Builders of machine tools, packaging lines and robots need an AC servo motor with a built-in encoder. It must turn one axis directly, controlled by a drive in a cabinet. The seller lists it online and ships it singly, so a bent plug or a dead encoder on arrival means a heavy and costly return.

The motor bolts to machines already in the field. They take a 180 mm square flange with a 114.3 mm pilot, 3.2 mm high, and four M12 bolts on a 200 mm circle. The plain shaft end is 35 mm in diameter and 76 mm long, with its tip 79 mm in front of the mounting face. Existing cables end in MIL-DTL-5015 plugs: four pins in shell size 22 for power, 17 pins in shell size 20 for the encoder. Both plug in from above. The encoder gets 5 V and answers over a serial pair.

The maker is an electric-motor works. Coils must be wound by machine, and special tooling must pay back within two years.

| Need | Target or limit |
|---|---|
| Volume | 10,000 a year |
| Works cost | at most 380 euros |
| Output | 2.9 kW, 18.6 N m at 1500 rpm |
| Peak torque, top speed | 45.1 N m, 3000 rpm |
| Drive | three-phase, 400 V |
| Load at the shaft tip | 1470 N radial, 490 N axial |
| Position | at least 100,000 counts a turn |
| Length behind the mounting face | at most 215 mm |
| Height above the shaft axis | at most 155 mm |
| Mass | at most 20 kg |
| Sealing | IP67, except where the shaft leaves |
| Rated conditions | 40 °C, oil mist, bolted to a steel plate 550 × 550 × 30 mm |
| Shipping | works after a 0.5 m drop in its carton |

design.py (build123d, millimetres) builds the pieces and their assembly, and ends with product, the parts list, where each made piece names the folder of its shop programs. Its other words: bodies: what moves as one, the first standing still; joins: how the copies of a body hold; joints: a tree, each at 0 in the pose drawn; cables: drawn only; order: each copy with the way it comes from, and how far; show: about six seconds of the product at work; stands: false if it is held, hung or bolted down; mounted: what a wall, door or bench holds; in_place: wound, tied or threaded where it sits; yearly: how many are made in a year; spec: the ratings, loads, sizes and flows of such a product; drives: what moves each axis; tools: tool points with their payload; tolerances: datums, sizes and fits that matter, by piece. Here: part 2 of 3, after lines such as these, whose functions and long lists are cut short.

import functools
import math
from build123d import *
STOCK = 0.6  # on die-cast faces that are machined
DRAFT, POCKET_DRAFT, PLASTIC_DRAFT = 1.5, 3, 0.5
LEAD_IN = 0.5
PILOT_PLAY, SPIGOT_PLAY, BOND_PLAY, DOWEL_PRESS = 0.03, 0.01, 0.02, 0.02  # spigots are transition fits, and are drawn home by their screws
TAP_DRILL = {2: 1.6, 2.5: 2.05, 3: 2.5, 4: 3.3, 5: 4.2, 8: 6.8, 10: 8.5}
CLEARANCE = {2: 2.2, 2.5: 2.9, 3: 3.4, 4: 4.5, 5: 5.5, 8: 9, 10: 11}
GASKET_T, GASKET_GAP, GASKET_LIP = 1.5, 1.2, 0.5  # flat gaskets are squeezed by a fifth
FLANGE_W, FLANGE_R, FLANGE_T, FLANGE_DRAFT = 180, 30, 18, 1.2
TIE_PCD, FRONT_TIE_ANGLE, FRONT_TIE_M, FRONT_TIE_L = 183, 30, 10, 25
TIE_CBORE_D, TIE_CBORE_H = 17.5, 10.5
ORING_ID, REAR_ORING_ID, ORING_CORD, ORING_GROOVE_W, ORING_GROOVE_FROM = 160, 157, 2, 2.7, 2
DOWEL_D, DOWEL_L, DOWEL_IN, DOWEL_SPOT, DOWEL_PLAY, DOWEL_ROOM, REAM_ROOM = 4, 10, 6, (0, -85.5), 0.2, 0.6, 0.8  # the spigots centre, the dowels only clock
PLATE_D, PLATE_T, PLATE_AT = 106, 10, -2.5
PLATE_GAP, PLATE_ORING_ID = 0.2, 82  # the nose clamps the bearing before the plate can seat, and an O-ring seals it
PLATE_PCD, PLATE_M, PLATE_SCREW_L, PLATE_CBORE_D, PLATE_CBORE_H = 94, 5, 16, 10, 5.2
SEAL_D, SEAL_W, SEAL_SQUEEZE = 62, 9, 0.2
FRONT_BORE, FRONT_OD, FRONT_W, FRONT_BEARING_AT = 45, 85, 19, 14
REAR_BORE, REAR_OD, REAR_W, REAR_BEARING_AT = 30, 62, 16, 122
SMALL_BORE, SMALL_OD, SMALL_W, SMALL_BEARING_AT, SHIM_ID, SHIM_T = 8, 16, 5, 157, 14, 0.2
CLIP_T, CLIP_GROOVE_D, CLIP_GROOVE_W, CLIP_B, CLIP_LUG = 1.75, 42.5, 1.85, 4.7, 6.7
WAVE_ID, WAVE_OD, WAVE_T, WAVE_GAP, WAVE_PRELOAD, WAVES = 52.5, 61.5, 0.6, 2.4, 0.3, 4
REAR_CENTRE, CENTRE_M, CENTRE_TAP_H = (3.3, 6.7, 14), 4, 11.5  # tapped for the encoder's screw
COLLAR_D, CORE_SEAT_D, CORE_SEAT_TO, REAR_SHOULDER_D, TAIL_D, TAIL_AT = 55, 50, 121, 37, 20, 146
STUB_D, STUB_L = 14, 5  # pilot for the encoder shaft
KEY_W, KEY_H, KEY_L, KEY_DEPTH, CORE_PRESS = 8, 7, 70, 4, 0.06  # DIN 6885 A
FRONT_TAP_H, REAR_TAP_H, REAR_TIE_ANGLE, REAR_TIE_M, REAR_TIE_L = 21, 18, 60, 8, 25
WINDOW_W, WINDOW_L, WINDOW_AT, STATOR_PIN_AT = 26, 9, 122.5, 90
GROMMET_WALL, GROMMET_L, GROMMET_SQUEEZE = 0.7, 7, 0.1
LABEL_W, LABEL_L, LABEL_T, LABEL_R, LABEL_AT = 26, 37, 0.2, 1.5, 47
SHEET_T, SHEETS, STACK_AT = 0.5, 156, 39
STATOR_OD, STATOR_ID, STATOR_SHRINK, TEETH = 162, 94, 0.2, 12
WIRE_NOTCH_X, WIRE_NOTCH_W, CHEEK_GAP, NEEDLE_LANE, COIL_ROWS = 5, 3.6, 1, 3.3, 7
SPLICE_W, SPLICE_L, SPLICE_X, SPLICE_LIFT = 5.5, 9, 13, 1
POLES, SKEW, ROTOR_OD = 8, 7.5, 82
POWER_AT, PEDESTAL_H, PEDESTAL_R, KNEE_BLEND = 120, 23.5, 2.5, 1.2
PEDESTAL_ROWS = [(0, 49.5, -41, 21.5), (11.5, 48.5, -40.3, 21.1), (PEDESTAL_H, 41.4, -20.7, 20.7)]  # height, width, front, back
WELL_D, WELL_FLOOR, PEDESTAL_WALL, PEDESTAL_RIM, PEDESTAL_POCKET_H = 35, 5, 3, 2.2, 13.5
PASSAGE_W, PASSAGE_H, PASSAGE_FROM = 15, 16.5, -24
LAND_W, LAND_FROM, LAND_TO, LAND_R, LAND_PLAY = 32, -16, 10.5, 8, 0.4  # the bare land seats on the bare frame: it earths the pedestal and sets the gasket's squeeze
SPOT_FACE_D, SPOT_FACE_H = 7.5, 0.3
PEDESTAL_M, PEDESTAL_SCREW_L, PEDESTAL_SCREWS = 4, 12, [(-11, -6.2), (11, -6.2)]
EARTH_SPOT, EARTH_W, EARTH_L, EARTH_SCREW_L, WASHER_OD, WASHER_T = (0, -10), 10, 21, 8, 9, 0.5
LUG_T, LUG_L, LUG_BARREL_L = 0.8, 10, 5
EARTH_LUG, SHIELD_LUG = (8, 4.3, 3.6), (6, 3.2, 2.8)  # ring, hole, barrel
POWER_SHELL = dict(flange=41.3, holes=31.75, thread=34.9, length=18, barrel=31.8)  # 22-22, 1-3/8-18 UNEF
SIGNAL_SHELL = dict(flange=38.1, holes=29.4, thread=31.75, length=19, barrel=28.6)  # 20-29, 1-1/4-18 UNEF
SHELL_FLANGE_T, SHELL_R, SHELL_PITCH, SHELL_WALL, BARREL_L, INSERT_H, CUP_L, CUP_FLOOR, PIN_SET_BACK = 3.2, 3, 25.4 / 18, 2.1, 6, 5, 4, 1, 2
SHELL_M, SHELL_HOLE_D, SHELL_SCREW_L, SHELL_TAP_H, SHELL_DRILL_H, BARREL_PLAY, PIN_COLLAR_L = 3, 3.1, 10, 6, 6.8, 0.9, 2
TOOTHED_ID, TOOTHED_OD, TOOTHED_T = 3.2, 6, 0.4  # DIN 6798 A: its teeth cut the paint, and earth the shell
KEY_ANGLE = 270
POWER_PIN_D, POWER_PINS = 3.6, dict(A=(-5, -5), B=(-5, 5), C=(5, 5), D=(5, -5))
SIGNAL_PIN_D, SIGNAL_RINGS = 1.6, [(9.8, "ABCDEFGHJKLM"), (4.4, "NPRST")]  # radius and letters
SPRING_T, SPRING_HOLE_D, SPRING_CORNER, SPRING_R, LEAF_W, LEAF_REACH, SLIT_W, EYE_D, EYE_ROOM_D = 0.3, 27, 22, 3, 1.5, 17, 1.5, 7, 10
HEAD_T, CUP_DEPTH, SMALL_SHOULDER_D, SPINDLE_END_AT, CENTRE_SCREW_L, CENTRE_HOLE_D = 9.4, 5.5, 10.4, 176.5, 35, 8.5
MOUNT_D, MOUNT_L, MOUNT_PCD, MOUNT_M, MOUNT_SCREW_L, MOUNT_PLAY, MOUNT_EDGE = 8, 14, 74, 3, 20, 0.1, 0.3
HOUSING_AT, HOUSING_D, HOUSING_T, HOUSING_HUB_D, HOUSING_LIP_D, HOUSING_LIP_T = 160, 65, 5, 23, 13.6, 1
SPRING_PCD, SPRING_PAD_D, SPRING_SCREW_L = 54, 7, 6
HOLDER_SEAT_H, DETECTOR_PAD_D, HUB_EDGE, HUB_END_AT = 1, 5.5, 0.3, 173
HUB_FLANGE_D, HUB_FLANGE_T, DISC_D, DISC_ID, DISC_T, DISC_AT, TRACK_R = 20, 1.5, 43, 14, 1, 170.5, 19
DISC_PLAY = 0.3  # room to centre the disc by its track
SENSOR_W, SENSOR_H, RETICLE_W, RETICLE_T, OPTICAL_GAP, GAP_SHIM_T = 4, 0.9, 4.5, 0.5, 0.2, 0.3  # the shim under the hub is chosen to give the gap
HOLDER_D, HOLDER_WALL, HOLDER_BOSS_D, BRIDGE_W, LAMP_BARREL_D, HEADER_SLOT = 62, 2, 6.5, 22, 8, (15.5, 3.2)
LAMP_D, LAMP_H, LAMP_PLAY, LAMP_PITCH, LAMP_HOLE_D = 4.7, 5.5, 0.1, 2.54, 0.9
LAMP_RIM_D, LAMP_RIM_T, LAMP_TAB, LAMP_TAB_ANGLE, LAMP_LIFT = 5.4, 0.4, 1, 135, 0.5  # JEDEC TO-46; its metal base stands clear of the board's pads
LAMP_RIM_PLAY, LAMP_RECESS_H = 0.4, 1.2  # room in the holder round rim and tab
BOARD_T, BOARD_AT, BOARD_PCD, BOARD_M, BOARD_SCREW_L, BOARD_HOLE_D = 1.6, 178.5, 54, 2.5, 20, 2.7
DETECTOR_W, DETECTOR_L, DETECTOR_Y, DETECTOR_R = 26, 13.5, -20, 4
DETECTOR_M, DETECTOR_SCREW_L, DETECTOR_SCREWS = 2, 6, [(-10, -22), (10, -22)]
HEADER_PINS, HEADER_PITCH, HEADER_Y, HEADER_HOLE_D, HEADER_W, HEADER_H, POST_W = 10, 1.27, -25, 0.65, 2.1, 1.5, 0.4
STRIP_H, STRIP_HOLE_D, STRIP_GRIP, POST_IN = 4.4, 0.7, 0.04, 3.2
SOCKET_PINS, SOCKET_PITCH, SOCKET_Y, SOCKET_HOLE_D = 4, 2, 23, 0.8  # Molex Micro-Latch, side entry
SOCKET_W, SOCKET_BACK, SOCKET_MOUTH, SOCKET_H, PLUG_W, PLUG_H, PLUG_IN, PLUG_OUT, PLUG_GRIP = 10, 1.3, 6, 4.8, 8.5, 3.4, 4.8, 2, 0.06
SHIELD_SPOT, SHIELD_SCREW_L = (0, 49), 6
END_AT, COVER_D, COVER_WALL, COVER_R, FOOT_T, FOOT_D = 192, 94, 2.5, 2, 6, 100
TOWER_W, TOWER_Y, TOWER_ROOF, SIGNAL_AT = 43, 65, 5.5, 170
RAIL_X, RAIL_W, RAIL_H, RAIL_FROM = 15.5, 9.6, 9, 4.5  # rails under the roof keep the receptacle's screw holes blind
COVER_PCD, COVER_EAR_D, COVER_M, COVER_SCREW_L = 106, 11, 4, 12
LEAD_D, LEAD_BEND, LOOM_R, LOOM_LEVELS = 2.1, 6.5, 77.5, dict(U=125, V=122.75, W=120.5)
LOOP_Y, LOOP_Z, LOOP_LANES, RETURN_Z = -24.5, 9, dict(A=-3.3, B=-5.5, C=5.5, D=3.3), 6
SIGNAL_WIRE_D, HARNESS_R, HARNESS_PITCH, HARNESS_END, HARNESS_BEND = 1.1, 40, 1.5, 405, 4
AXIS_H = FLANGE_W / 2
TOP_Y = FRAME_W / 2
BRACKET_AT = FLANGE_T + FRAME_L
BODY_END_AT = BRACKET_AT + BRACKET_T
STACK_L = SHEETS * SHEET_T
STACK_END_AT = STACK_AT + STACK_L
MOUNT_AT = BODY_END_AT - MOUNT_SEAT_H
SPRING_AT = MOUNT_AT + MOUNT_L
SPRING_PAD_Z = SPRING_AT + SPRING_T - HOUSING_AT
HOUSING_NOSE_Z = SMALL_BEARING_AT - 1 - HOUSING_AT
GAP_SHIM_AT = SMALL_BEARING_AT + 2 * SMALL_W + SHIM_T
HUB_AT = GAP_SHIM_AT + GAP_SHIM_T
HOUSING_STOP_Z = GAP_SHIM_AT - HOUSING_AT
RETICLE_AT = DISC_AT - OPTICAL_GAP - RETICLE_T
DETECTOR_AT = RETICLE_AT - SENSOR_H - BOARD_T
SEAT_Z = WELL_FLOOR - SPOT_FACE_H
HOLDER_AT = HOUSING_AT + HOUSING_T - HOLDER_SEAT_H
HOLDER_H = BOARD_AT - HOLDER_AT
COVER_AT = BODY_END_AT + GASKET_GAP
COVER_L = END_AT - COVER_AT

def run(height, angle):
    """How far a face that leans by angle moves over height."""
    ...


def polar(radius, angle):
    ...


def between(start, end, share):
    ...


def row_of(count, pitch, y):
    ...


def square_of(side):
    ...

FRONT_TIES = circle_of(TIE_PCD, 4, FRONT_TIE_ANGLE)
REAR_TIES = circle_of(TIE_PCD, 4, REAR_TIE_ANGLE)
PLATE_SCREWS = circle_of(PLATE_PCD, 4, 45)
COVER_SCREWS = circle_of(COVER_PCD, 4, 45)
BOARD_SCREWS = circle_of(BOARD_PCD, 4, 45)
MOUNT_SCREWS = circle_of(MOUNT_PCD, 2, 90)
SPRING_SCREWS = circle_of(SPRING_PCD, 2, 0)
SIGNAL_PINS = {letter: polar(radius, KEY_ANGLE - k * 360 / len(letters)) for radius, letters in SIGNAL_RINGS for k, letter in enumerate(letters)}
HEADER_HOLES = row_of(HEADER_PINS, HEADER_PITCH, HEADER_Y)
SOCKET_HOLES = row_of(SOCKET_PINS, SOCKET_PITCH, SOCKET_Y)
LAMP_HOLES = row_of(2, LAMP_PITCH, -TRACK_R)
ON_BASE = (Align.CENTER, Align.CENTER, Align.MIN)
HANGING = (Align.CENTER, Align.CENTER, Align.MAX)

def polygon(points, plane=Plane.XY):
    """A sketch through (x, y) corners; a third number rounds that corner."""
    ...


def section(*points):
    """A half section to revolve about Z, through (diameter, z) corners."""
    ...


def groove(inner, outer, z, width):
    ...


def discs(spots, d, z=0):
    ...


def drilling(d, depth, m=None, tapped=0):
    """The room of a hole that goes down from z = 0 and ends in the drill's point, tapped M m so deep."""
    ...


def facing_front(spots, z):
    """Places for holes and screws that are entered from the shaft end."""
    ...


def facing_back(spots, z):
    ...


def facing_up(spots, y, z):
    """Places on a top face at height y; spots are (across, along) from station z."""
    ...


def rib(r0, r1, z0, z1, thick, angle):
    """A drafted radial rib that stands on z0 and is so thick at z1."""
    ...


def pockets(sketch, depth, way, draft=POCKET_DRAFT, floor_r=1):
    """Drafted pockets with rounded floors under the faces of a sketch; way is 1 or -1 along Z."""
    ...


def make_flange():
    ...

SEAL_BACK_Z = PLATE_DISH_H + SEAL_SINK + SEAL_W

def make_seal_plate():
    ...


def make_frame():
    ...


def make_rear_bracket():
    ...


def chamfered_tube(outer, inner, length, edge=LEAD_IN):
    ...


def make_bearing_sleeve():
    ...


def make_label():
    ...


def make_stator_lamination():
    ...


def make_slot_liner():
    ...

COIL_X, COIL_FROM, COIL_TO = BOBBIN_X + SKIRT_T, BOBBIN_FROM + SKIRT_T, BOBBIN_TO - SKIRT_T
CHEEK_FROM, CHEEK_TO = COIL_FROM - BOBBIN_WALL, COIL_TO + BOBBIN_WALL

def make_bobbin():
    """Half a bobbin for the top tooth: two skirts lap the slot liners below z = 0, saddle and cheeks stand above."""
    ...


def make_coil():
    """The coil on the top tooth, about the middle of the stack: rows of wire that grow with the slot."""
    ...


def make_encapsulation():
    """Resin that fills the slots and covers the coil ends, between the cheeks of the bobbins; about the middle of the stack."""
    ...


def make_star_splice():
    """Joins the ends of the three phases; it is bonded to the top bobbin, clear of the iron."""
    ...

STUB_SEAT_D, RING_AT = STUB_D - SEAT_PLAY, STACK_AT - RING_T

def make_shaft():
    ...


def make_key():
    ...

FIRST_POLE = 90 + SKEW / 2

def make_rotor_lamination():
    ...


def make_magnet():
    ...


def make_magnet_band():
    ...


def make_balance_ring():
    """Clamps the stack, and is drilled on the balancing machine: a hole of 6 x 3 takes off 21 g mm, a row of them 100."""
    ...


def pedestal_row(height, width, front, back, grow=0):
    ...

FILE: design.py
def window_outline(grow=0):
    with BuildSketch() as window:
        with Locations((0, WINDOW_AT - POWER_AT)):
            SlotOverall(WINDOW_W + 2 * grow, WINDOW_L + 2 * grow)
    return window.sketch


def land_outline(grow=0):
    with BuildSketch() as land:
        with Locations((0, (LAND_FROM + LAND_TO) / 2)):
            RectangleRounded(LAND_W + 2 * grow, LAND_TO - LAND_FROM + 2 * grow, LAND_R + grow)
    return land.sketch


def make_lead_grommet():
    """Lines the frame's window; z = 0 lies in the frame's top."""
    with BuildPart() as grommet:
        with BuildSketch():
            add(window_outline(GROMMET_SQUEEZE))
            add(window_outline(-GROMMET_WALL), mode=Mode.SUBTRACT)
        extrude(amount=-GROMMET_L)
    return grommet.part


def pedestal_well():
    return pockets(discs([(0, 0)], WELL_D, PEDESTAL_H + STOCK), PEDESTAL_H + STOCK - WELL_FLOOR, -1, 2.2, 0.6)[0]


def pedestal_chamber():
    """The room that is cored from below: the hollow nose, which takes the leads' slack, its passage to the well, and the way to the frame's window."""
    foot, knee, top = (-STOCK, *PEDESTAL_ROWS[0][1:]), *PEDESTAL_ROWS[1:]
    inside = [(foot[2] + PEDESTAL_WALL, -STOCK), (top[2] + 1, -STOCK), (top[2], PEDESTAL_H - PEDESTAL_WALL - 2, 1.5), (knee[2] + PEDESTAL_WALL + 0.2, knee[0] - 1.5, 2)]
    land = -GASKET_GAP - STOCK
    passage = [(-PASSAGE_W / 2, land), (PASSAGE_W / 2, land), *[(side * (PASSAGE_W / 2 - run(PASSAGE_H, 2)), PASSAGE_H, 0.8) for side in (1, -1)]]
    with BuildPart() as chamber:
        loft([pedestal_row(*foot, -PEDESTAL_WALL), pedestal_row(knee[0] - 1, knee[1] - 0.2, *knee[2:], -PEDESTAL_WALL), pedestal_row(PEDESTAL_H, top[1], knee[2] + 1, top[3], -PEDESTAL_WALL)], ruled=True)
        extrude(polygon(inside, Plane.YZ), foot[1], both=True, mode=Mode.INTERSECT)
        extrude(polygon(passage, Plane.XZ), -PASSAGE_FROM, dir=(0, -1, 0))
        loft([Pos(0, 0, land) * window_outline(), Pos(0, 0, WELL_FLOOR + 1) * window_outline(-run(WELL_FLOOR, 4))], ruled=True)
    return chamber.part


def pedestal_pocket_plan():
    """Pockets under two opposite corners, beside the well."""
    _, width, _, back = PEDESTAL_ROWS[0]
    x, reach = width / 2 - PEDESTAL_RIM, (WELL_D / 2 + PEDESTAL_WALL) * math.sqrt(2)
    with BuildSketch() as plan:
        for side, y in ((1, back - PEDESTAL_RIM), (-1, -PEDESTAL_ROWS[-1][2] - PEDESTAL_WALL)):
            add(polygon([(side * u, side * v, radius) for u, v, radius in ((x, y, 1.8), (reach - y, y, 1.6), (x, reach - x, 1.6))]))
    return plan.sketch


@functools.cache
def pedestal_casting():
    foot, knee, top = (-STOCK, *PEDESTAL_ROWS[0][1:]), *PEDESTAL_ROWS[1:]
    low, high = (between(knee, row, KNEE_BLEND / math.dist(knee[::2], row[::2])) for row in (foot, top))
    with BuildPart() as pedestal:
        for rows in ((foot, low), (low, between(knee, between(low, high, 0.5), 0.5), high), (high, top)):  # wall, rounded knee, slope
            loft([pedestal_row(*row) for row in rows], ruled=len(rows) == 2)
        extrude(pedestal_row(*top), STOCK, taper=POCKET_DRAFT)
        loft([Pos(0, 0, -STOCK) * land_outline(STOCK), Pos(0, 0, -GASKET_GAP - STOCK) * land_outline(STOCK / 2)], ruled=True)
        add([pedestal_well(), pedestal_chamber()], mode=Mode.SUBTRACT)
        corners = pockets(Pos(0, 0, -STOCK) * pedestal_pocket_plan(), PEDESTAL_POCKET_H, 1, 4, 0.5)
        add(corners, mode=Mode.SUBTRACT)
        mirror(corners, about=Plane.YZ, mode=Mode.SUBTRACT)
        with Locations(*facing_front(square_of(POWER_SHELL["holes"]), PEDESTAL_H + STOCK)):
            Cone(TAP_DRILL[SHELL_M] / 2 - 0.1, TAP_DRILL[SHELL_M] / 2 - 0.3, SHELL_TAP_H, align=ON_BASE, mode=Mode.SUBTRACT)
    return pedestal.part


def make_pedestal():
    with BuildPart() as pedestal:
        add(pedestal_casting())
        split(bisect_by=Plane.XY.offset(-GASKET_GAP), keep=Keep.TOP)
        with BuildSketch():
            add(pedestal_row(*PEDESTAL_ROWS[0], 1))
            add(land_outline(), mode=Mode.SUBTRACT)
        extrude(amount=-GASKET_GAP, mode=Mode.SUBTRACT)
        split(bisect_by=Plane.XY.offset(PEDESTAL_H), keep=Keep.BOTTOM)
        with Locations(*facing_back(square_of(POWER_SHELL["holes"]), PEDESTAL_H)):
            add(drilling(TAP_DRILL[SHELL_M], SHELL_DRILL_H, SHELL_M, SHELL_TAP_H), mode=Mode.SUBTRACT)
        with Locations(*facing_back(PEDESTAL_SCREWS, WELL_FLOOR + 1)):
            CounterBoreHole(CLEARANCE[PEDESTAL_M] / 2, SPOT_FACE_D / 2, SPOT_FACE_H + 1, WELL_FLOOR + GASKET_GAP + 2)
    return pedestal.part


def make_pedestal_gasket():
    with BuildPart() as gasket:
        with BuildSketch():
            add(pedestal_row(*PEDESTAL_ROWS[0], GASKET_LIP))
            add(land_outline(LAND_PLAY), mode=Mode.SUBTRACT)
            with Locations((EARTH_SPOT[0], EARTH_SPOT[1] + (EARTH_W - EARTH_L) / 2)):
                SlotOverall(EARTH_L, EARTH_W, rotation=90, mode=Mode.SUBTRACT)
        extrude(amount=GASKET_T)
    return gasket.part


def shell_gasket(flange, holes, barrel, **_):
    with BuildPart() as gasket:
        with BuildSketch():
            RectangleRounded(flange + 2 * GASKET_LIP, flange + 2 * GASKET_LIP, SHELL_R)
            Circle((barrel + BARREL_PLAY) / 2, mode=Mode.SUBTRACT)
            add(discs(square_of(holes), CLEARANCE[SHELL_M]), mode=Mode.SUBTRACT)
        extrude(amount=GASKET_T)
    return gasket.part


def make_power_gasket():
    return shell_gasket(**POWER_SHELL)


def make_signal_gasket():
    return shell_gasket(**SIGNAL_SHELL)


def receptacle(pins, pin_d, flange, holes, thread, length, barrel):
    """Shell and insert of a box-mounting receptacle; its flange stands on z = 0."""
    top, root, bore = SHELL_FLANGE_T + length, thread - 1.08 * SHELL_PITCH, thread - 2 * SHELL_WALL
    crests = [top - 1.6 - k * SHELL_PITCH for k in range(int((length - 3) / SHELL_PITCH))]  # the thread as rings
    ridges = [p for z in crests for p in ((root, z + 0.42 * SHELL_PITCH), (thread, z + 0.08 * SHELL_PITCH), (thread, z - 0.08 * SHELL_PITCH), (root, z - 0.42 * SHELL_PITCH))]
    with BuildPart() as shell:
        with BuildSketch():
            RectangleRounded(flange, flange, SHELL_R)
            add(discs(square_of(holes), SHELL_HOLE_D), mode=Mode.SUBTRACT)
        extrude(amount=SHELL_FLANGE_T)
        revolve(section((0, INSERT_H), (bore, INSERT_H), (bore, top), (root - 0.6, top), (root, top - 0.4), *ridges, (root, 0), (barrel, 0), (barrel, 0.5 - BARREL_L), (barrel - 1, -BARREL_L), (0, -BARREL_L)), Axis.Z)
        with Locations((*polar(bore / 2, KEY_ANGLE), INSERT_H)):
            Box(2.4, 2, length - 5, align=ON_BASE)  # polarising key
        with Locations(*pins):
            add(contact(pin_d, length), mode=Mode.SUBTRACT)
    return shell.part


def make_power_receptacle():
    return receptacle(POWER_PINS.values(), POWER_PIN_D, **POWER_SHELL)


def make_signal_receptacle():
    return receptacle(SIGNAL_PINS.values(), SIGNAL_PIN_D, **SIGNAL_SHELL)


def contact(d, length):
    """A pin with its solder cup and the collar that the insert holds it by, as it stands in the receptacle."""
    tip, cup = SHELL_FLANGE_T + length - PIN_SET_BACK, 1.4 * d
    with BuildPart() as pin:
        revolve(section((0, tip), (d, tip, 0.45 * d), (d, PIN_COLLAR_L), (cup, PIN_COLLAR_L), (cup, 0), (d, 0), (d, -BARREL_L), (cup, -BARREL_L), (cup, -BARREL_L - CUP_L),
                        (d, -BARREL_L - CUP_L), (d, -BARREL_L - CUP_FLOOR), (0, -BARREL_L - CUP_FLOOR)), Axis.Z)
    return pin.part


def make_power_contact():
    return contact(POWER_PIN_D, POWER_SHELL["length"])


def make_signal_contact():
    return contact(SIGNAL_PIN_D, SIGNAL_SHELL["length"])


def make_lug(ring, hole, barrel):
    with BuildPart() as lug:
        with BuildSketch():
            Circle(ring / 2)
            Rectangle(barrel - 1, LUG_L - 1, align=(Align.CENTER, Align.MAX))
            Circle(hole / 2, mode=Mode.SUBTRACT)
        extrude(amount=LUG_T)
        with Locations((0, LUG_BARREL_L / 2 - LUG_L, barrel / 2 + 0.1)):
            Cylinder(barrel / 2, LUG_BARREL_L, rotation=(90, 0, 0))
    return lug.part


# ---------------------------------------------------------------- encoder

def spring_slit(eye):
    """The slit that frees a leaf from the middle of the plate; the leaf's eye lies on Y, so far out."""
    with BuildSketch() as slit:
        with Locations((0, eye)):
            Circle(EYE_ROOM_D / 2)
            with Locations((0, -LEAF_W / 2)):
                Rectangle(2 * EYE_ROOM_D, EYE_ROOM_D, align=(Align.CENTER, Align.MIN), mode=Mode.SUBTRACT)
            with Locations((0, -(LEAF_W + SLIT_W) / 2)):
                SlotOverall(2 * LEAF_REACH, SLIT_W)
            Circle(EYE_D / 2, mode=Mode.SUBTRACT)
    return slit.sketch


def make_coupling():
    """The encoder's stator coupling: two leaves go to the posts and two to the housing. They are stiff against turning, and bend for run-out and growth of the shaft."""
    x, y = (SPRING_PCD + LEAF_W) / 2, (MOUNT_PCD + LEAF_W) / 2
    with BuildPart() as spring:
        with BuildSketch() as plate:
            quarter = [(x, SPRING_CORNER, SPRING_R), (SPRING_CORNER, y, SPRING_R)]
            add(polygon([(i * u, j * v, r) for i, j in ((1, 1), (-1, 1), (-1, -1), (1, -1)) for u, v, r in quarter[::i * j]]))
            add(discs(MOUNT_SCREWS + SPRING_SCREWS, EYE_D))
            for pcd, first in ((MOUNT_PCD, 0), (SPRING_PCD, 90)):
                with PolarLocations(0, 2, first):
                    add(spring_slit(pcd / 2), mode=Mode.SUBTRACT)
            fillet([v for v in plate.vertices() if any(abs(math.dist((v.X, v.Y), eye) - EYE_D / 2) < 0.01 for eye in MOUNT_SCREWS + SPRING_SCREWS)], 0.5)
            add(discs(MOUNT_SCREWS + SPRING_SCREWS, CLEARANCE[MOUNT_M]), mode=Mode.SUBTRACT)
            Circle(SPRING_HOLE_D / 2, mode=Mode.SUBTRACT)
        extrude(amount=SPRING_T)
    return spring.part


SPINDLE_D, SPINDLE_L = SMALL_BORE - BOND_PLAY, SPINDLE_END_AT - TAIL_AT
SPINDLE_LINE = [(SPINDLE_D - 0.6, SPINDLE_L), (SPINDLE_D, SPINDLE_L - 0.4), (SPINDLE_D, SMALL_BEARING_AT - TAIL_AT), (SMALL_SHOULDER_D, SMALL_BEARING_AT - TAIL_AT),
                (SMALL_SHOULDER_D, HEAD_T), (TAIL_D - 0.6, HEAD_T), (TAIL_D, HEAD_T - 0.3), (TAIL_D, 0)]
SPINDLE_CUP = [(STUB_D + 2 * LEAD_IN, 0), (STUB_D, LEAD_IN), (STUB_D, CUP_DEPTH)]


def make_encoder_shaft():
    """Its cup fits the stub of the motor shaft at any angle, and a screw through it draws it onto the shoulder."""
    with BuildPart() as spindle:
        revolve(section((CLEARANCE[CENTRE_M], SPINDLE_L), *SPINDLE_LINE, *SPINDLE_CUP, (CLEARANCE[CENTRE_M], CUP_DEPTH)), Axis.Z)
    return spindle.part


HUB_L, HUB_SEAT_Z = HUB_END_AT - HUB_AT, DISC_AT - HUB_AT
HUB_TOP = [(DISC_ID - DISC_PLAY - 0.8, HUB_L), (DISC_ID - DISC_PLAY, HUB_L - 0.4), (DISC_ID - DISC_PLAY, HUB_SEAT_Z), (HUB_FLANGE_D, HUB_SEAT_Z), (HUB_FLANGE_D, HUB_SEAT_Z - HUB_FLANGE_T)]


def make_disc_hub():
    with BuildPart() as hub:
        revolve(section((SMALL_BORE, HUB_L), *HUB_TOP, (SMALL_SHOULDER_D, HUB_SEAT_Z - HUB_FLANGE_T), (SMALL_SHOULDER_D, 0), (SMALL_BORE + 2 * HUB_EDGE, 0), (SMALL_BORE, HUB_EDGE)), Axis.Z)
    return hub.part


def make_code_disc():
    with BuildPart() as disc:
        revolve(chamfered_tube(DISC_D, DISC_ID, DISC_T, 0.1), Axis.Z)
    return disc.part


MOUNT_LINE = [(MOUNT_D - MOUNT_PLAY - 2 * MOUNT_EDGE, 0), (MOUNT_D - MOUNT_PLAY, MOUNT_EDGE), (MOUNT_D - MOUNT_PLAY, MOUNT_L)]


def make_encoder_mount():
    """A post for the spring plate."""
    with BuildPart() as mount:
        revolve(section((CLEARANCE[MOUNT_M], 0), *MOUNT_LINE, (CLEARANCE[MOUNT_M], MOUNT_L)), Axis.Z)
    return mount.part


HOUSING_BORE_D, HOUSING_END_Z, HOLDER_SEAT_Z = SMALL_OD + BOND_PLAY, HOUSING_STOP_Z + HOUSING_LIP_T, HOUSING_T - HOLDER_SEAT_H
HOUSING_BORE = [(HOUSING_BORE_D + 0.8, HOUSING_NOSE_Z), (HOUSING_BORE_D, HOUSING_NOSE_Z + 0.4), (HOUSING_BORE_D, HOUSING_STOP_Z), (HOUSING_LIP_D, HOUSING_STOP_Z), (HOUSING_LIP_D, HOUSING_END_Z)]


@functools.cache
def encoder_housing_casting():
    bore, lip = SMALL_OD - STOCK, HOUSING_LIP_D - STOCK
    with BuildPart() as housing:
        revolve(section((HOUSING_D, 0), (HOUSING_D - 2 * run(HOUSING_T, POCKET_DRAFT), HOUSING_T), (HOLDER_D + 0.2, HOUSING_T), (HOLDER_D, HOLDER_SEAT_Z),
                        (HOUSING_HUB_D + 0.4, HOLDER_SEAT_Z, 0.8), (HOUSING_HUB_D, HOUSING_END_Z), (lip - 0.2, HOUSING_END_Z), (lip, HOUSING_STOP_Z - STOCK),
                        (bore - 2 * run(2 * SMALL_W, 2.5), HOUSING_STOP_Z - STOCK), (bore, HOUSING_NOSE_Z), (HOUSING_HUB_D, HOUSING_NOSE_Z), (HOUSING_HUB_D + 0.4, 0, 1)), Axis.Z)
        extrude(discs(DETECTOR_SCREWS, DETECTOR_PAD_D + 0.5, HOLDER_SEAT_Z), DETECTOR_AT + STOCK - HOLDER_AT, taper=4)
        with Locations(*facing_front(SPRING_SCREWS, 0)):
            Cone(SPRING_PAD_D / 2 + 0.2, SPRING_PAD_D / 2, STOCK - SPRING_PAD_Z, align=ON_BASE)
    return housing.part


def make_encoder_housing():
    with BuildPart() as housing:
        add(encoder_housing_casting())
        revolve(section((0, HOUSING_NOSE_Z), *HOUSING_BORE, (0, HOUSING_END_Z)), Axis.Z, mode=Mode.SUBTRACT)
        extrude(discs(SPRING_SCREWS, EYE_ROOM_D, SPRING_PAD_Z), -1, mode=Mode.SUBTRACT)
        extrude(discs(DETECTOR_SCREWS, EYE_ROOM_D, DETECTOR_AT - HOUSING_AT), 1, mode=Mode.SUBTRACT)
        for spots, d in ((SPRING_SCREWS, MOUNT_M), (BOARD_SCREWS, BOARD_M), (DETECTOR_SCREWS, DETECTOR_M)):
            extrude(discs(spots, d, HOUSING_NOSE_Z), HOUSING_END_Z - HOUSING_NOSE_Z, mode=Mode.SUBTRACT)
    return housing.part


def lamp_rim(grow=0):
    """The rim of the lamp's can, with its tab."""
    with BuildSketch() as rim:
        Circle(LAMP_RIM_D / 2 + grow)
        Rectangle(LAMP_RIM_D / 2 + LAMP_TAB + grow, LAMP_TAB + 2 * grow, rotation=LAMP_TAB_ANGLE, align=(Align.MIN, Align.CENTER))
    return rim.sketch


def lamp_recess():
    with BuildPart() as recess:
        extrude(Pos(0, -TRACK_R) * lamp_rim(LAMP_RIM_PLAY), -LAMP_RECESS_H)
    return recess.part


def make_lamp_holder():
    """A ring that shuts the gap between housing and main board, with a bridge that holds the lamp over the disc; z = 0 lies under the board."""
    lean = 2 * run(HOLDER_H, 2 * PLASTIC_DRAFT)
    with BuildPart() as holder:
        revolve(section((HOLDER_D, 0), (HOLDER_D - lean, -HOLDER_H), (HOLDER_D - 2 * HOLDER_WALL + lean, -HOLDER_H), (HOLDER_D - 2 * HOLDER_WALL, 0)), Axis.Z)
        with Locations(*facing_front(BOARD_SCREWS, 0)):
            Cone(HOLDER_BOSS_D / 2, (HOLDER_BOSS_D - lean) / 2, HOLDER_H, align=ON_BASE)
        for angle in range(45, 360, 90):
            add(rib(BOARD_PCD / 2, HOLDER_D / 2 - 1, 0, -HOLDER_H, HOLDER_BOSS_D - 1.2, angle))
        with BuildSketch():
            with Locations((0, -TRACK_R - 5)):
                RectangleRounded(BRIDGE_W, 20, 3)
            Circle(HOLDER_D / 2 - 1, mode=Mode.INTERSECT)
        extrude(amount=-HOLDER_WALL)
        with Locations(*facing_front([(0, -TRACK_R)], 0)):
            Cone(LAMP_BARREL_D / 2, LAMP_BARREL_D / 2 - run(LAMP_H, DRAFT), LAMP_H, align=ON_BASE)
            Cylinder((LAMP_D + LAMP_PLAY) / 2, LAMP_H, align=ON_BASE, mode=Mode.SUBTRACT)
        add(lamp_recess(), mode=Mode.SUBTRACT)
        with Locations(*facing_front(BOARD_SCREWS, 0)):
            Cone(CLEARANCE[BOARD_M] / 2, (CLEARANCE[BOARD_M] + lean) / 2, HOLDER_H, align=ON_BASE, mode=Mode.SUBTRACT)
        with BuildSketch():
            with Locations((0, HEADER_Y)):
                SlotOverall(*HEADER_SLOT)
        extrude(amount=-HOLDER_WALL, mode=Mode.SUBTRACT)
    return holder.part


def make_main_board():
    with BuildPart() as board:
        with BuildSketch():
            Circle(HOLDER_D / 2)
            Circle(CENTRE_HOLE_D / 2, mode=Mode.SUBTRACT)  # the head of the centre screw fills it
            for spots, d in ((BOARD_SCREWS, BOARD_HOLE_D), (HEADER_HOLES, STRIP_HOLE_D), (SOCKET_HOLES, SOCKET_HOLE_D), (LAMP_HOLES, LAMP_HOLE_D)):
                add(discs(spots, d), mode=Mode.SUBTRACT)
        extrude(amount=BOARD_T)
    return board.part


def make_detector_board():
    with BuildPart() as board:
        with BuildSketch():
            with Locations((0, DETECTOR_Y)):
                RectangleRounded(DETECTOR_W, DETECTOR_L, DETECTOR_R)
            for spots, d in ((DETECTOR_SCREWS, CLEARANCE[DETECTOR_M]), (HEADER_HOLES, HEADER_HOLE_D)):
                add(discs(spots, d), mode=Mode.SUBTRACT)
        extrude(amount=BOARD_T)
    return board.part


def make_chip(width, height):
    """The photodiode array, and the glass reticle that lies on it."""
    with BuildPart() as chip:
        Box(width, width, height, align=ON_BASE)
    return chip.part


def make_lamp():
    """Infrared lamp with a collimating lens; it hangs under the main board."""
    with BuildPart() as lamp:
        revolve(section((0, 0), (LAMP_D, 0), (LAMP_D, -LAMP_H, 1.8), (0, -LAMP_H)), Axis.Z)
        extrude(lamp_rim(), -LAMP_RIM_T)
        extrude(discs(row_of(2, LAMP_PITCH, 0), 0.6), LAMP_LIFT + BOARD_T + 1)
    return lamp.part


def make_pin_header():
    """Stands on the detector board; the main board plugs onto it."""
    with BuildPart() as header:
        Box(HEADER_PINS * HEADER_PITCH, HEADER_W, HEADER_H, align=ON_BASE)
        with Locations(*facing_back(row_of(HEADER_PINS, HEADER_PITCH, 0), -BOARD_T - 1)):
            Box(POST_W, POST_W, BOARD_AT - STRIP_H + POST_IN - DETECTOR_AT + 1, align=ON_BASE)
    return header.part

def make_socket_strip():
    """Hangs under the main board."""
    with BuildPart() as strip:
        Box(HEADER_PINS * HEADER_PITCH + 0.4, HEADER_W, STRIP_H, align=HANGING)
        with Locations(*row_of(HEADER_PINS, HEADER_PITCH, 0)):
            Box(POST_W, POST_W, BOARD_T + 1, align=ON_BASE)
        with Locations(*facing_back(row_of(HEADER_PINS, HEADER_PITCH, 0), -STRIP_H)):
            Box(POST_W - STRIP_GRIP, POST_W - STRIP_GRIP, STRIP_H - 0.4, align=ON_BASE, mode=Mode.SUBTRACT)
    return strip.part


def plug_outline(grow):
    with BuildSketch(Plane.XZ) as outline:
        with Locations((0, SOCKET_H / 2)):
            Rectangle(PLUG_W + grow, PLUG_H + grow)
            Rectangle(4 + grow, SOCKET_H / 2, align=(Align.CENTER, Align.MIN))  # key
    return outline.sketch


def make_harness_socket():
    with BuildPart() as socket:
        with Locations((0, -SOCKET_BACK)):
            Box(SOCKET_W, SOCKET_BACK + SOCKET_MOUTH, SOCKET_H, align=(Align.CENTER, Align.MIN, Align.MIN))
        extrude(Pos(0, SOCKET_MOUTH) * plug_outline(0), PLUG_IN, dir=(0, -1, 0), mode=Mode.SUBTRACT)
        extrude(discs(row_of(SOCKET_PINS, SOCKET_PITCH, 0), 0.6), -BOARD_T - 1)
    return socket.part


def make_harness_plug():
    with BuildPart() as plug:
        extrude(Pos(0, SOCKET_MOUTH - PLUG_IN) * plug_outline(PLUG_GRIP), PLUG_IN, dir=(0, 1, 0))
        with Locations((0, SOCKET_MOUTH, SOCKET_H / 2)):
            Box(SOCKET_W, PLUG_OUT, PLUG_H + 0.6, align=(Align.CENTER, Align.MIN, Align.CENTER))
    return plug.part


def cover_outline(d, width, top, radius):
    """A drum with a tower for the receptacle."""
    with BuildSketch() as outline:
        Circle(d / 2)
        Rectangle(width, top, align=(Align.CENTER, Align.MIN))
        fillet(outline.vertices().filter_by(lambda v: v.Y > d / 4), radius)
    return outline.sketch


def cover_foot(top, inset=0):
    with BuildSketch() as foot:
        Circle(FOOT_D / 2 - inset)
        Rectangle(TOWER_W + FOOT_D - COVER_D - 2 * inset, top - inset, align=(Align.CENTER, Align.MIN))
        for angle in (45, 135):
            SlotCenterToCenter(COVER_PCD, COVER_EAR_D - 2 * inset, rotation=angle)
        fillet([v for v in foot.vertices() if math.hypot(v.X, v.Y) < FOOT_D / 2 + 0.01 and v.Y > 1 - FOOT_D / 2 and abs(v.Y) > 1 or v.Y > top - 1], 2)
    return foot.sketch


def cover_room():
    return cover_outline(COVER_D - 2 * COVER_WALL, TOWER_W - 2 * COVER_WALL, TOWER_Y - TOWER_ROOF + 1, 3)


@functools.cache
def encoder_cover_casting():
    roof = TOWER_Y + STOCK + run(COVER_L, 1)
    with BuildPart() as cover:
        extrude(Pos(0, 0, -STOCK) * cover_outline(COVER_D, TOWER_W, roof, 2.5), COVER_L + STOCK, taper=1)
        fillet(cover.faces().sort_by(Axis.Z)[-1].edges(), COVER_R - 0.5)
        loft([Pos(0, 0, -STOCK) * cover_foot(roof + 0.3), Pos(0, 0, FOOT_T) * cover_foot(roof + 0.3, run(FOOT_T + STOCK, POCKET_DRAFT))], ruled=True)
        add(pockets(Pos(0, 0, -STOCK) * cover_room(), COVER_L + STOCK - COVER_WALL, 1, 1.5, 1.2), mode=Mode.SUBTRACT)
        with BuildSketch(Plane.XY.offset(COVER_L - 1)) as rail:
            with Locations((RAIL_X, TOWER_Y - RAIL_H)):
                RectangleRounded(RAIL_W, RAIL_H - 1.5, 2, align=(Align.CENTER, Align.MIN))
        rails = pockets(rail.sketch, COVER_L - 1 - RAIL_FROM, -1, 1, 0.8)
        add(rails)
        mirror(rails, about=Plane.YZ)
    return cover.part


def make_encoder_cover():
    with BuildPart() as cover:
        add(encoder_cover_casting())
        split(bisect_by=Plane.XY, keep=Keep.TOP)
        split(bisect_by=Plane.XZ.offset(-TOWER_Y), keep=Keep.TOP)
        extrude(discs(COVER_SCREWS, CLEARANCE[COVER_M]), FOOT_T, mode=Mode.SUBTRACT)
        with Locations(*facing_up([(0, 0)], TOWER_Y, SIGNAL_AT - COVER_AT)):
            Hole((SIGNAL_SHELL["barrel"] + BARREL_PLAY) / 2, RAIL_H + 1)
        with Locations(*facing_up(square_of(SIGNAL_SHELL["holes"]), TOWER_Y, SIGNAL_AT - COVER_AT)):
            add(drilling(TAP_DRILL[SHELL_M], SHELL_DRILL_H, SHELL_M, SHELL_TAP_H), mode=Mode.SUBTRACT)
    return cover.part


def make_cover_gasket():
    with BuildPart() as gasket:
        with BuildSketch():
            add(cover_foot(TOWER_Y))
            add(cover_room(), mode=Mode.SUBTRACT)
            add(discs(COVER_SCREWS, CLEARANCE[COVER_M]), mode=Mode.SUBTRACT)
        extrude(amount=GASKET_T)
    return gasket.part


# ---------------------------------------------------------------- standard parts

def make_outer_ring(bore, outside, width):
    """Outer ring of a sealed deep-groove bearing, with its two seals."""
    land, lip, edge = outside - 0.27 * (outside - bore), bore + 0.33 * (outside - bore), width / 18
    with BuildPart() as ring:
        revolve(section((land, 0), (outside, 0, edge), (outside, width, edge), (land, width), (land, width - edge / 2), (lip, width - edge / 2), (lip, width - 1.5 * edge),
                        (land, width - 1.5 * edge), (land, 1.5 * edge), (lip, 1.5 * edge), (lip, edge / 2), (land, edge / 2)), Axis.Z)
        with Locations((0, 0, width / 2)):
            Torus((outside + bore) / 4, 0.15 * (outside - bore) + 0.02, mode=Mode.SUBTRACT)
    return ring.part


def make_inner_ring(bore, outside, width):
    """Inner ring, drawn as one with its balls"""
    land, edge = bore + 0.3 * (outside - bore), width / 18
    with BuildPart() as ring:
        revolve(section((bore, 0, edge), (land, 0), (land, width), (bore, width, edge)), Axis.Z)
        with Locations((0, 0, width / 2)):
            with PolarLocations((outside + bore) / 4, 9, 20):
                Sphere(0.15 * (outside - bore))
    return ring.part


def make_oil_seal():
    shaft, outside = FRONT_BORE - 2 * SEAL_SQUEEZE, SEAL_D + SEAL_SQUEEZE
    with BuildPart() as seal:
        revolve(section((outside - 1, 0), (outside, 0.5), (outside, SEAL_W), (SEAL_D - 4, SEAL_W), (SEAL_D - 4, 2.4), (FRONT_BORE + 5, 2.4), (FRONT_BORE + 5, SEAL_W - 1.5),
                        (FRONT_BORE + 1.5, SEAL_W - 1.5), (shaft, SEAL_W - 3), (FRONT_BORE + 1.6, 3), (FRONT_BORE, 1.2), (FRONT_BORE + 0.6, 0.6), (FRONT_BORE + 5, 1.2), (FRONT_BORE + 8, 0),
                        (SEAL_D - 6.5, 0), (SEAL_D - 6.5, 0.4), (SEAL_D - 3.5, 0.4), (SEAL_D - 3.5, 0)), Axis.Z)
        with PolarLocations(SEAL_D / 2 - 2.5, 8, 10):
            Box(1.7, 5, 0.4, align=ON_BASE)
    return seal.part


def make_retaining_ring():
    inner = CLIP_GROOVE_D / 2
    with BuildPart() as ring:
        with BuildSketch():
            with Locations((0, -0.9)):
                Circle(inner + CLIP_B - 0.9)
            with Locations((0, inner + CLIP_LUG / 2 - 1)):
                RectangleRounded(16, CLIP_LUG + 1, 2)
            Circle(inner, mode=Mode.SUBTRACT)
            Rectangle(3, 2 * inner, align=(Align.CENTER, Align.MIN), mode=Mode.SUBTRACT)
            add(discs(row_of(2, 9.5, inner + CLIP_LUG / 2 - 0.3), 2.5), mode=Mode.SUBTRACT)
        extrude(amount=CLIP_T)
    return ring.part


def make_wave_washer():
    """Drawn further open than its gap, into the bearing that it presses."""
    rise, steps = (WAVE_GAP + WAVE_PRELOAD - WAVE_T) / 2, 12 * WAVES
    with BuildPart() as washer:
        for k in range(steps + 1):
            angle = 2 + k * 356 / steps
            z = WAVE_T / 2 + rise * (1 + math.cos(math.radians(WAVES * angle + 90)))
            with BuildSketch(Plane(origin=(*polar((WAVE_ID + WAVE_OD) / 4, angle), z), x_dir=(*polar(1, angle), 0), z_dir=(*polar(1, angle + 90), 0))):
                Rectangle((WAVE_OD - WAVE_ID) / 2, WAVE_T)
        loft()
    return washer.part


def make_o_ring(bore):
    with BuildPart() as ring:
        Torus((bore + ORING_CORD) / 2, ORING_CORD / 2)
    return ring.part


def make_washer(inner, outer, thick):
    with BuildPart() as washer:
        revolve(groove(inner, outer, 0, thick), Axis.Z)
    return washer.part


def make_dowel():
    with BuildPart() as dowel:
        Cylinder(DOWEL_D / 2, DOWEL_L, align=ON_BASE)
        chamfer(dowel.edges().filter_by(GeomType.CIRCLE), 0.4)
    return dowel.part


def make_cap_screw(m, length):
    head, key = {3: (5.5, 2.5), 4: (7, 3), 5: (8.5, 4), 8: (13, 6), 10: (16, 8)}[m]
    tip = min(0.12 * m, 0.6)
    with BuildPart() as screw:
        revolve(section((0, m), (head - 0.18 * m, m), (head, 0.9 * m), (head, 0), (m, 0), (m, tip - length), (m - 2 * tip, -length), (0, -length)), Axis.Z)
        with BuildSketch(Plane.XY.offset(m)):
            RegularPolygon(key / 2, 6, major_radius=False)
        extrude(amount=-0.55 * m, mode=Mode.SUBTRACT)
    return screw.part


def make_pan_screw(m, length):
    head, height = {2: (4, 1.6), 2.5: (5, 2.1), 3: (5.6, 2.4), 4: (8, 3.1)}[m]
    tip = 0.12 * m
    with BuildPart() as screw:
        revolve(section((0, height), (head, height, 0.6 * height), (head, 0), (m, 0), (m, tip - length), (m - 2 * tip, -length), (0, -length)), Axis.Z)
        with BuildSketch(Plane.XY.offset(height)):
            for angle in (0, 90):
                Rectangle(0.55 * head, 0.2 * m, rotation=angle)
        extrude(amount=-0.55 * height, mode=Mode.SUBTRACT)
    return screw.part


# ---------------------------------------------------------------- assembly

MOTOR = Plane(origin=(0, 0, AXIS_H), x_dir=(-1, 0, 0), z_dir=(0, 1, 0)).location
OVER = Rot(0, 180, 0)
PEDESTAL = Pos(0, POWER_AT, AXIS_H + TOP_Y + GASKET_GAP)
POWER = PEDESTAL * Pos(0, 0, PEDESTAL_H + GASKET_GAP)
SIGNAL = Pos(0, SIGNAL_AT, AXIS_H + TOWER_Y + GASKET_GAP)
LUG = Pos(EARTH_SPOT[0], POWER_AT + EARTH_SPOT[1], AXIS_H + TOP_Y)
SHIELD = MOTOR * Pos(*SHIELD_SPOT, BODY_END_AT) * Rot(0, 0, 90)
UNDER = Pos(0, 0, -(GASKET_T + GASKET_GAP) / 2)  # a gasket, centred in its gap
TOOTH_ANGLES = [k * 360 / TEETH for k in range(TEETH)]  # from the top tooth
POLE_ANGLES = [[first + k * 360 / POLES for k in range(POLES)] for first in (FIRST_POLE, FIRST_POLE - SKEW)]


def at(station, angle=0):
    return MOTOR * Pos(0, 0, station) * Rot(0, 0, angle)


if __name__ == "__main__":
    stator_sheet, rotor_sheet, bobbin, coil, magnet = make_stator_lamination(), make_rotor_lamination(), make_bobbin(), make_coil(), make_magnet()
    slot_liner, mount, toothed_washer, spring_screw = make_slot_liner(), make_encoder_mount(), make_washer(TOOTHED_ID, TOOTHED_OD, TOOTHED_T), make_pan_screw(MOUNT_M, SPRING_SCREW_L)
    balance_ring, dowel, power_contact, signal_contact = make_balance_ring(), make_dowel(), make_power_contact(), make_signal_contact()
    small_inner, small_outer = make_inner_ring(SMALL_BORE, SMALL_OD, SMALL_W), make_outer_ring(SMALL_BORE, SMALL_OD, SMALL_W)
    flange_screw, plate_screw, bracket_screw = make_cap_screw(FRONT_TIE_M, FRONT_TIE_L), make_cap_screw(PLATE_M, PLATE_SCREW_L), make_cap_screw(REAR_TIE_M, REAR_TIE_L)
    pedestal_screw, cover_screw, mount_screw = make_cap_screw(PEDESTAL_M, PEDESTAL_SCREW_L), make_cap_screw(COVER_M, COVER_SCREW_L), make_cap_screw(MOUNT_M, MOUNT_SCREW_L)
    shell_screw, board_screw, detector_screw = make_pan_screw(SHELL_M, SHELL_SCREW_L), make_pan_screw(BOARD_M, BOARD_SCREW_L), make_pan_screw(DETECTOR_M, DETECTOR_SCREW_L)
    gland = ORING_GROOVE_FROM + ORING_GROOVE_W / 2
    assembly = Compound(children=[
        at(0) * make_flange(),  # Flange-1
        at(FLANGE_T) * make_frame(),  # Frame-1
        at(BRACKET_AT) * make_rear_bracket(),  # Rear bracket-1
        at(PLATE_AT) * make_seal_plate(),  # Seal plate-1
        at(PLATE_AT + SEAL_BACK_Z - SEAL_W) * make_oil_seal(),  # Oil seal-1
        at(PLATE_AT + PLATE_T + gland) * make_o_ring(PLATE_ORING_ID),  # Plate O-ring-1
        at(REAR_BEARING_AT) * make_bearing_sleeve(),  # Bearing sleeve-1
        at(REAR_BEARING_AT + REAR_W - WAVE_PRELOAD) * make_wave_washer(),  # Wave washer-1
        at(FLANGE_T + gland) * make_o_ring(ORING_ID),  # O-ring-1
        at(BRACKET_AT - gland) * make_o_ring(REAR_ORING_ID),  # Bracket O-ring-1
        *[at(z) * Pos(*DOWEL_SPOT) * dowel for z in (FLANGE_T + DOWEL_IN - DOWEL_L, BRACKET_AT - DOWEL_IN)],  # Dowel
        Pos(0, STATOR_PIN_AT, AXIS_H + TOP_Y - DOWEL_L) * dowel,  # Dowel-3
        *[MOTOR * place * flange_screw for place in facing_front(FRONT_TIES, TIE_CBORE_H)],  # Flange screw
        *[MOTOR * place * plate_screw for place in facing_front(PLATE_SCREWS, PLATE_AT + PLATE_CBORE_H)],  # Plate screw
        *[MOTOR * place * bracket_screw for place in facing_back(REAR_TIES, BODY_END_AT)],  # Bracket screw
        Pos(0, LABEL_AT, AXIS_H + TOP_Y) * make_label(),  # Label-1
        *[at(STACK_AT + k * SHEET_T) * stator_sheet for k in range(SHEETS)],  # Stator lamination
        *[at(STACK_AT, angle) * slot_liner for angle in TOOTH_ANGLES],  # Slot liner
        *[at(STACK_AT, angle) * OVER * bobbin for angle in TOOTH_ANGLES],  # Bobbin
        *[at(STACK_END_AT, angle) * bobbin for angle in TOOTH_ANGLES],  # Bobbin
        *[at(STACK_AT + STACK_L / 2, angle) * coil for angle in TOOTH_ANGLES],  # Coil
        at(STACK_AT + STACK_L / 2) * make_encapsulation(),  # Encapsulation-1
        at(STACK_END_AT + SPLICE_LIFT) * Pos(SPLICE_X, CHEEK_TO + SPLICE_W / 2) * make_star_splice(),  # Star splice-1
        at(0) * make_shaft(),  # Shaft-1
        Pos(0, STACK_AT + STACK_L / 2, AXIS_H + CORE_SEAT_D / 2 - KEY_DEPTH) * make_key(),  # Key-1
        *[at(STACK_AT + k * SHEET_T) * rotor_sheet for k in range(SHEETS // 2)],  # Rotor lamination
        *[at(STACK_AT + (k + 1) * SHEET_T) * OVER * rotor_sheet for k in range(SHEETS // 2, SHEETS)],  # Rotor lamination
        *[at(STACK_AT + (row + 0.5) * STACK_L / 2, angle) * magnet for row in (0, 1) for angle in POLE_ANGLES[row]],  # Magnet
        at(STACK_AT) * make_magnet_band(),  # Magnet band-1
        *[at(z) * balance_ring for z in (RING_AT, STACK_END_AT)],  # Balance ring
        at(FRONT_BEARING_AT) * make_outer_ring(FRONT_BORE, FRONT_OD, FRONT_W),  # Front bearing outer-1
        at(FRONT_BEARING_AT) * make_inner_ring(FRONT_BORE, FRONT_OD, FRONT_W),  # Front bearing inner-1
        at(FRONT_BEARING_AT - CLIP_T) * make_retaining_ring(),  # Retaining ring-1
        at(REAR_BEARING_AT) * make_outer_ring(REAR_BORE, REAR_OD, REAR_W),  # Rear bearing outer-1
        at(REAR_BEARING_AT) * make_inner_ring(REAR_BORE, REAR_OD, REAR_W),  # Rear bearing inner-1
        PEDESTAL * Pos(0, 0, -GASKET_GAP) * make_lead_grommet(),  # Lead grommet-1
        PEDESTAL * UNDER * make_pedestal_gasket(),  # Pedestal gasket-1
        PEDESTAL * make_pedestal(),  # Pedestal-1
        *[PEDESTAL * place * pedestal_screw for place in facing_back(PEDESTAL_SCREWS, SEAT_Z)],  # Pedestal screw
        LUG * make_lug(*EARTH_LUG),  # Earth lug-1
        LUG * Pos(0, 0, LUG_T) * make_washer(EARTH_LUG[1], WASHER_OD, WASHER_T),  # Earth washer-1
        LUG * Pos(0, 0, LUG_T + WASHER_T) * make_pan_screw(PEDESTAL_M, EARTH_SCREW_L),  # Earth screw-1
        POWER * UNDER * make_power_gasket(),  # Power gasket-1
        POWER * make_power_receptacle(),  # Power receptacle-1
        *[POWER * Pos(*spot) * power_contact for spot in POWER_PINS.values()],  # Power contact
        *[POWER * place * toothed_washer for place in facing_back(square_of(POWER_SHELL["holes"]), SHELL_FLANGE_T)],  # Toothed washer
        *[POWER * place * shell_screw for place in facing_back(square_of(POWER_SHELL["holes"]), SHELL_FLANGE_T + TOOTHED_T)],  # Receptacle screw
        at(SPRING_AT) * make_coupling(),  # Coupling-1
        *[MOTOR * place * mount for place in facing_back(MOUNT_SCREWS, MOUNT_AT)],  # Encoder mount
        at(HOUSING_AT) * make_encoder_housing(),  # Encoder housing-1
        *[MOTOR * place * mount_screw for place in facing_back(MOUNT_SCREWS, SPRING_AT + SPRING_T)],  # Mount screw
        *[MOTOR * place * spring_screw for place in facing_front(SPRING_SCREWS, SPRING_AT)],  # Coupling screw
        SHIELD * make_lug(*SHIELD_LUG),  # Shield lug-1
        SHIELD * Pos(0, 0, LUG_T) * make_pan_screw(MOUNT_M, SHIELD_SCREW_L),  # Shield screw-1
        *[at(SMALL_BEARING_AT + k * (SMALL_W + SHIM_T)) * small_outer for k in (0, 1)],  # Encoder bearing outer
        *[at(SMALL_BEARING_AT + k * (SMALL_W + SHIM_T)) * small_inner for k in (0, 1)],  # Encoder bearing inner
        at(SMALL_BEARING_AT + SMALL_W) * make_washer(SHIM_ID, SMALL_OD - 0.1, SHIM_T),  # Encoder shim-1
        at(TAIL_AT) * make_encoder_shaft(),  # Encoder shaft-1
        at(SPINDLE_END_AT) * make_cap_screw(CENTRE_M, CENTRE_SCREW_L),  # Centre screw-1
        at(GAP_SHIM_AT) * make_washer(SMALL_BORE, SMALL_SHOULDER_D, GAP_SHIM_T),  # Gap shim-1
        at(HUB_AT) * make_disc_hub(),  # Disc hub-1
        at(DISC_AT) * make_code_disc(),  # Code disc-1
        at(DETECTOR_AT) * make_detector_board(),  # Detector board-1
        at(DETECTOR_AT + BOARD_T) * Pos(0, -TRACK_R) * make_chip(SENSOR_W, SENSOR_H),  # Photodiode array-1
        at(RETICLE_AT) * Pos(0, -TRACK_R) * make_chip(RETICLE_W, RETICLE_T),  # Reticle-1
        *[MOTOR * place * detector_screw for place in facing_back(DETECTOR_SCREWS, DETECTOR_AT + BOARD_T)],  # Detector screw
        at(DETECTOR_AT + BOARD_T) * Pos(0, HEADER_Y) * make_pin_header(),  # Pin header-1
        at(BOARD_AT) * make_lamp_holder(),  # Lamp holder-1
        at(BOARD_AT - LAMP_LIFT) * Pos(0, -TRACK_R) * make_lamp(),  # Lamp-1
        at(BOARD_AT) * Pos(0, HEADER_Y) * make_socket_strip(),  # Socket strip-1
        at(BOARD_AT) * make_main_board(),  # Main board-1
        *[MOTOR * place * board_screw for place in facing_back(BOARD_SCREWS, BOARD_AT + BOARD_T)],  # Board screw
        at(BOARD_AT + BOARD_T) * Pos(0, SOCKET_Y) * make_harness_socket(),  # Harness socket-1
        at(BOARD_AT + BOARD_T) * Pos(0, SOCKET_Y) * make_harness_plug(),  # Harness plug-1
        at(COVER_AT) * UNDER * make_cover_gasket(),  # Cover gasket-1
        at(COVER_AT) * make_encoder_cover(),  # Encoder cover-1
        *[MOTOR * place * cover_screw for place in facing_back(COVER_SCREWS, COVER_AT + FOOT_T)],  # Cover screw
        SIGNAL * UNDER * make_signal_gasket(),  # Signal gasket-1
        SIGNAL * make_signal_receptacle(),  # Signal receptacle-1
        *[SIGNAL * Pos(*spot) * signal_contact for spot in SIGNAL_PINS.values()],  # Signal contact
        *[SIGNAL * place * toothed_washer for place in facing_back(square_of(SIGNAL_SHELL["holes"]), SHELL_FLANGE_T)],  # Toothed washer
        *[SIGNAL * place * shell_screw for place in facing_back(square_of(SIGNAL_SHELL["holes"]), SHELL_FLANGE_T + TOOTHED_T)],  # Receptacle screw
    ])


# ---------------------------------------------------------------- wiring

def point(place, direction):
    """A point of a cable, given in the motor's own axes."""
    (x, y, z), (u, v, w) = place, direction
    return ["stator", [round(c, 2) for c in (-x, z, y + AXIS_H)], [round(c, 3) for c in (-u, w, v)]]


def loom(start, end, station):
    """Round the back of the stator, between the bobbins and the frame."""
    steps = max(round((end - start) / 20), 1)
    return [point((*polar(LOOM_R, a), station), (*polar(1, a + 90), 0)) for a in (start + (end - start) * k / steps for k in range(steps + 1))]


def coil_end(tooth, side, station):
    """Where the start (side -1) or the finish (side 1) of a coil passes its notch in the bobbin."""
    (x, y), (u, v) = polar(COIL_TO, tooth), polar(side * WIRE_NOTCH_X, tooth + 90)
    return point((x + u, y + v, station), (*polar(side, tooth), 0))


def solder_cup(spot, station, flange_y):
    """From the floor of a contact's cup to its mouth."""
    return [point((-spot[0], flange_y + GASKET_GAP - BARREL_L - depth, station + spot[1]), (0, -1, 0)) for depth in (CUP_FLOOR, CUP_L)]


def over_frame(x, y, z, along, up, across=0):
    """A point in the pedestal, from the receptacle's axis and the frame's top."""
    return point((-x, TOP_Y + z, POWER_AT + y), (-across, up, along))


def nose_turn(lane):
    return [over_frame(lane, LOOP_Y, LOOP_Z + LEAD_BEND, -1, 0), over_frame(lane, LOOP_Y - LEAD_BEND, LOOP_Z, 0, -1), over_frame(lane, LOOP_Y, LOOP_Z - LEAD_BEND, 1, 0)]


def service_loop(pin):
    """From a solder cup forward, round the hollow nose and back: slack to solder the receptacle 30 above its seat."""
    (x, y), lane = POWER_PINS[pin], LOOP_LANES[pin]
    if y > 0:  # the leads of the rear pins pass under those of the front pins
        way = [over_frame(lane, y - LEAD_BEND - 0.6, LOOP_Z - 0.2, -1, 0), over_frame(lane, -y - LEAD_BEND + 2, LOOP_Z - 0.6, -1, 0)]
    else:
        way = [over_frame(lane, y - LEAD_BEND - 0.3, LOOP_Z + 0.2, -1, 0, (lane - x) / 12), over_frame(lane, (LOOP_Y + y - LEAD_BEND) / 2, LOOP_Z + LEAD_BEND / 2, -0.6, 0.8)]
    return [*solder_cup((x, y), POWER_AT, TOP_Y + GASKET_GAP + PEDESTAL_H), *way, *nose_turn(lane)]


def harness_wire(spot, x, radius):
    """From a solder cup once round the encoder to the plug: slack to plug it in with the cover off."""
    plug_y, plug_at, bend = SOCKET_Y + SOCKET_MOUTH + PLUG_OUT, BOARD_AT + BOARD_T + SOCKET_H / 2, SOCKET_HOLES[-1][0] + HARNESS_BEND - x
    start = (math.degrees(math.acos((-spot[0] - 3 * HARNESS_BEND) / radius)), SIGNAL_AT + spot[1])
    turn = [point((*polar(radius, angle), z), (*polar(1, angle + 90), 0)) for angle, z in (between(start, (HARNESS_END, plug_at), k / 8) for k in range(9))]
    return [*solder_cup(spot, SIGNAL_AT, TOWER_Y), *turn, point((x + bend, plug_y + bend, plug_at), (-1, 0, 0)), point((x, plug_y, plug_at), (0, -1, 0))]


def shield_wire(spot):
    """From a solder cup round the back of the tower to the lug on the bracket: slack to screw it down with the cover off."""
    x, y, z = SHIELD_SPOT[0] + LUG_L, SHIELD_SPOT[1], BODY_END_AT + SHIELD_LUG[2] / 2 + 0.1
    side, low, back = x + HARNESS_BEND, TOWER_Y + GASKET_GAP - BARREL_L - CUP_L - HARNESS_BEND, SIGNAL_AT + SIGNAL_RINGS[0][0] + HARNESS_BEND + 2
    return [*solder_cup(spot, SIGNAL_AT, TOWER_Y), point((-spot[0], low, SIGNAL_AT + spot[1] + HARNESS_BEND), (0, 0, 1)), point((0, low, back), (1, 0, 0)),
            point((side, low, back - 2 * HARNESS_BEND), (0, 0, -1)), point((side, y, z + HARNESS_BEND), (0, 0, -1)), point((x, y, z), (-1, 0, 0))]


def cable(d, colour, *through):
    return {"d": d, "finish": f"{colour} plastic", "through": list(through)}


PHASES = dict(U=("A", 150, "red"), V=("B", 120, "white"), W=("C", 90, "blue"))  # pin, first tooth, colour
SIGNALS = dict(H="red", G="black", C="light blue", D="white")  # +5 V, 0 V and the data pair
TURN_IN, LOOM_END = 11, 420  # the loom ends one tooth before the top
cables = []
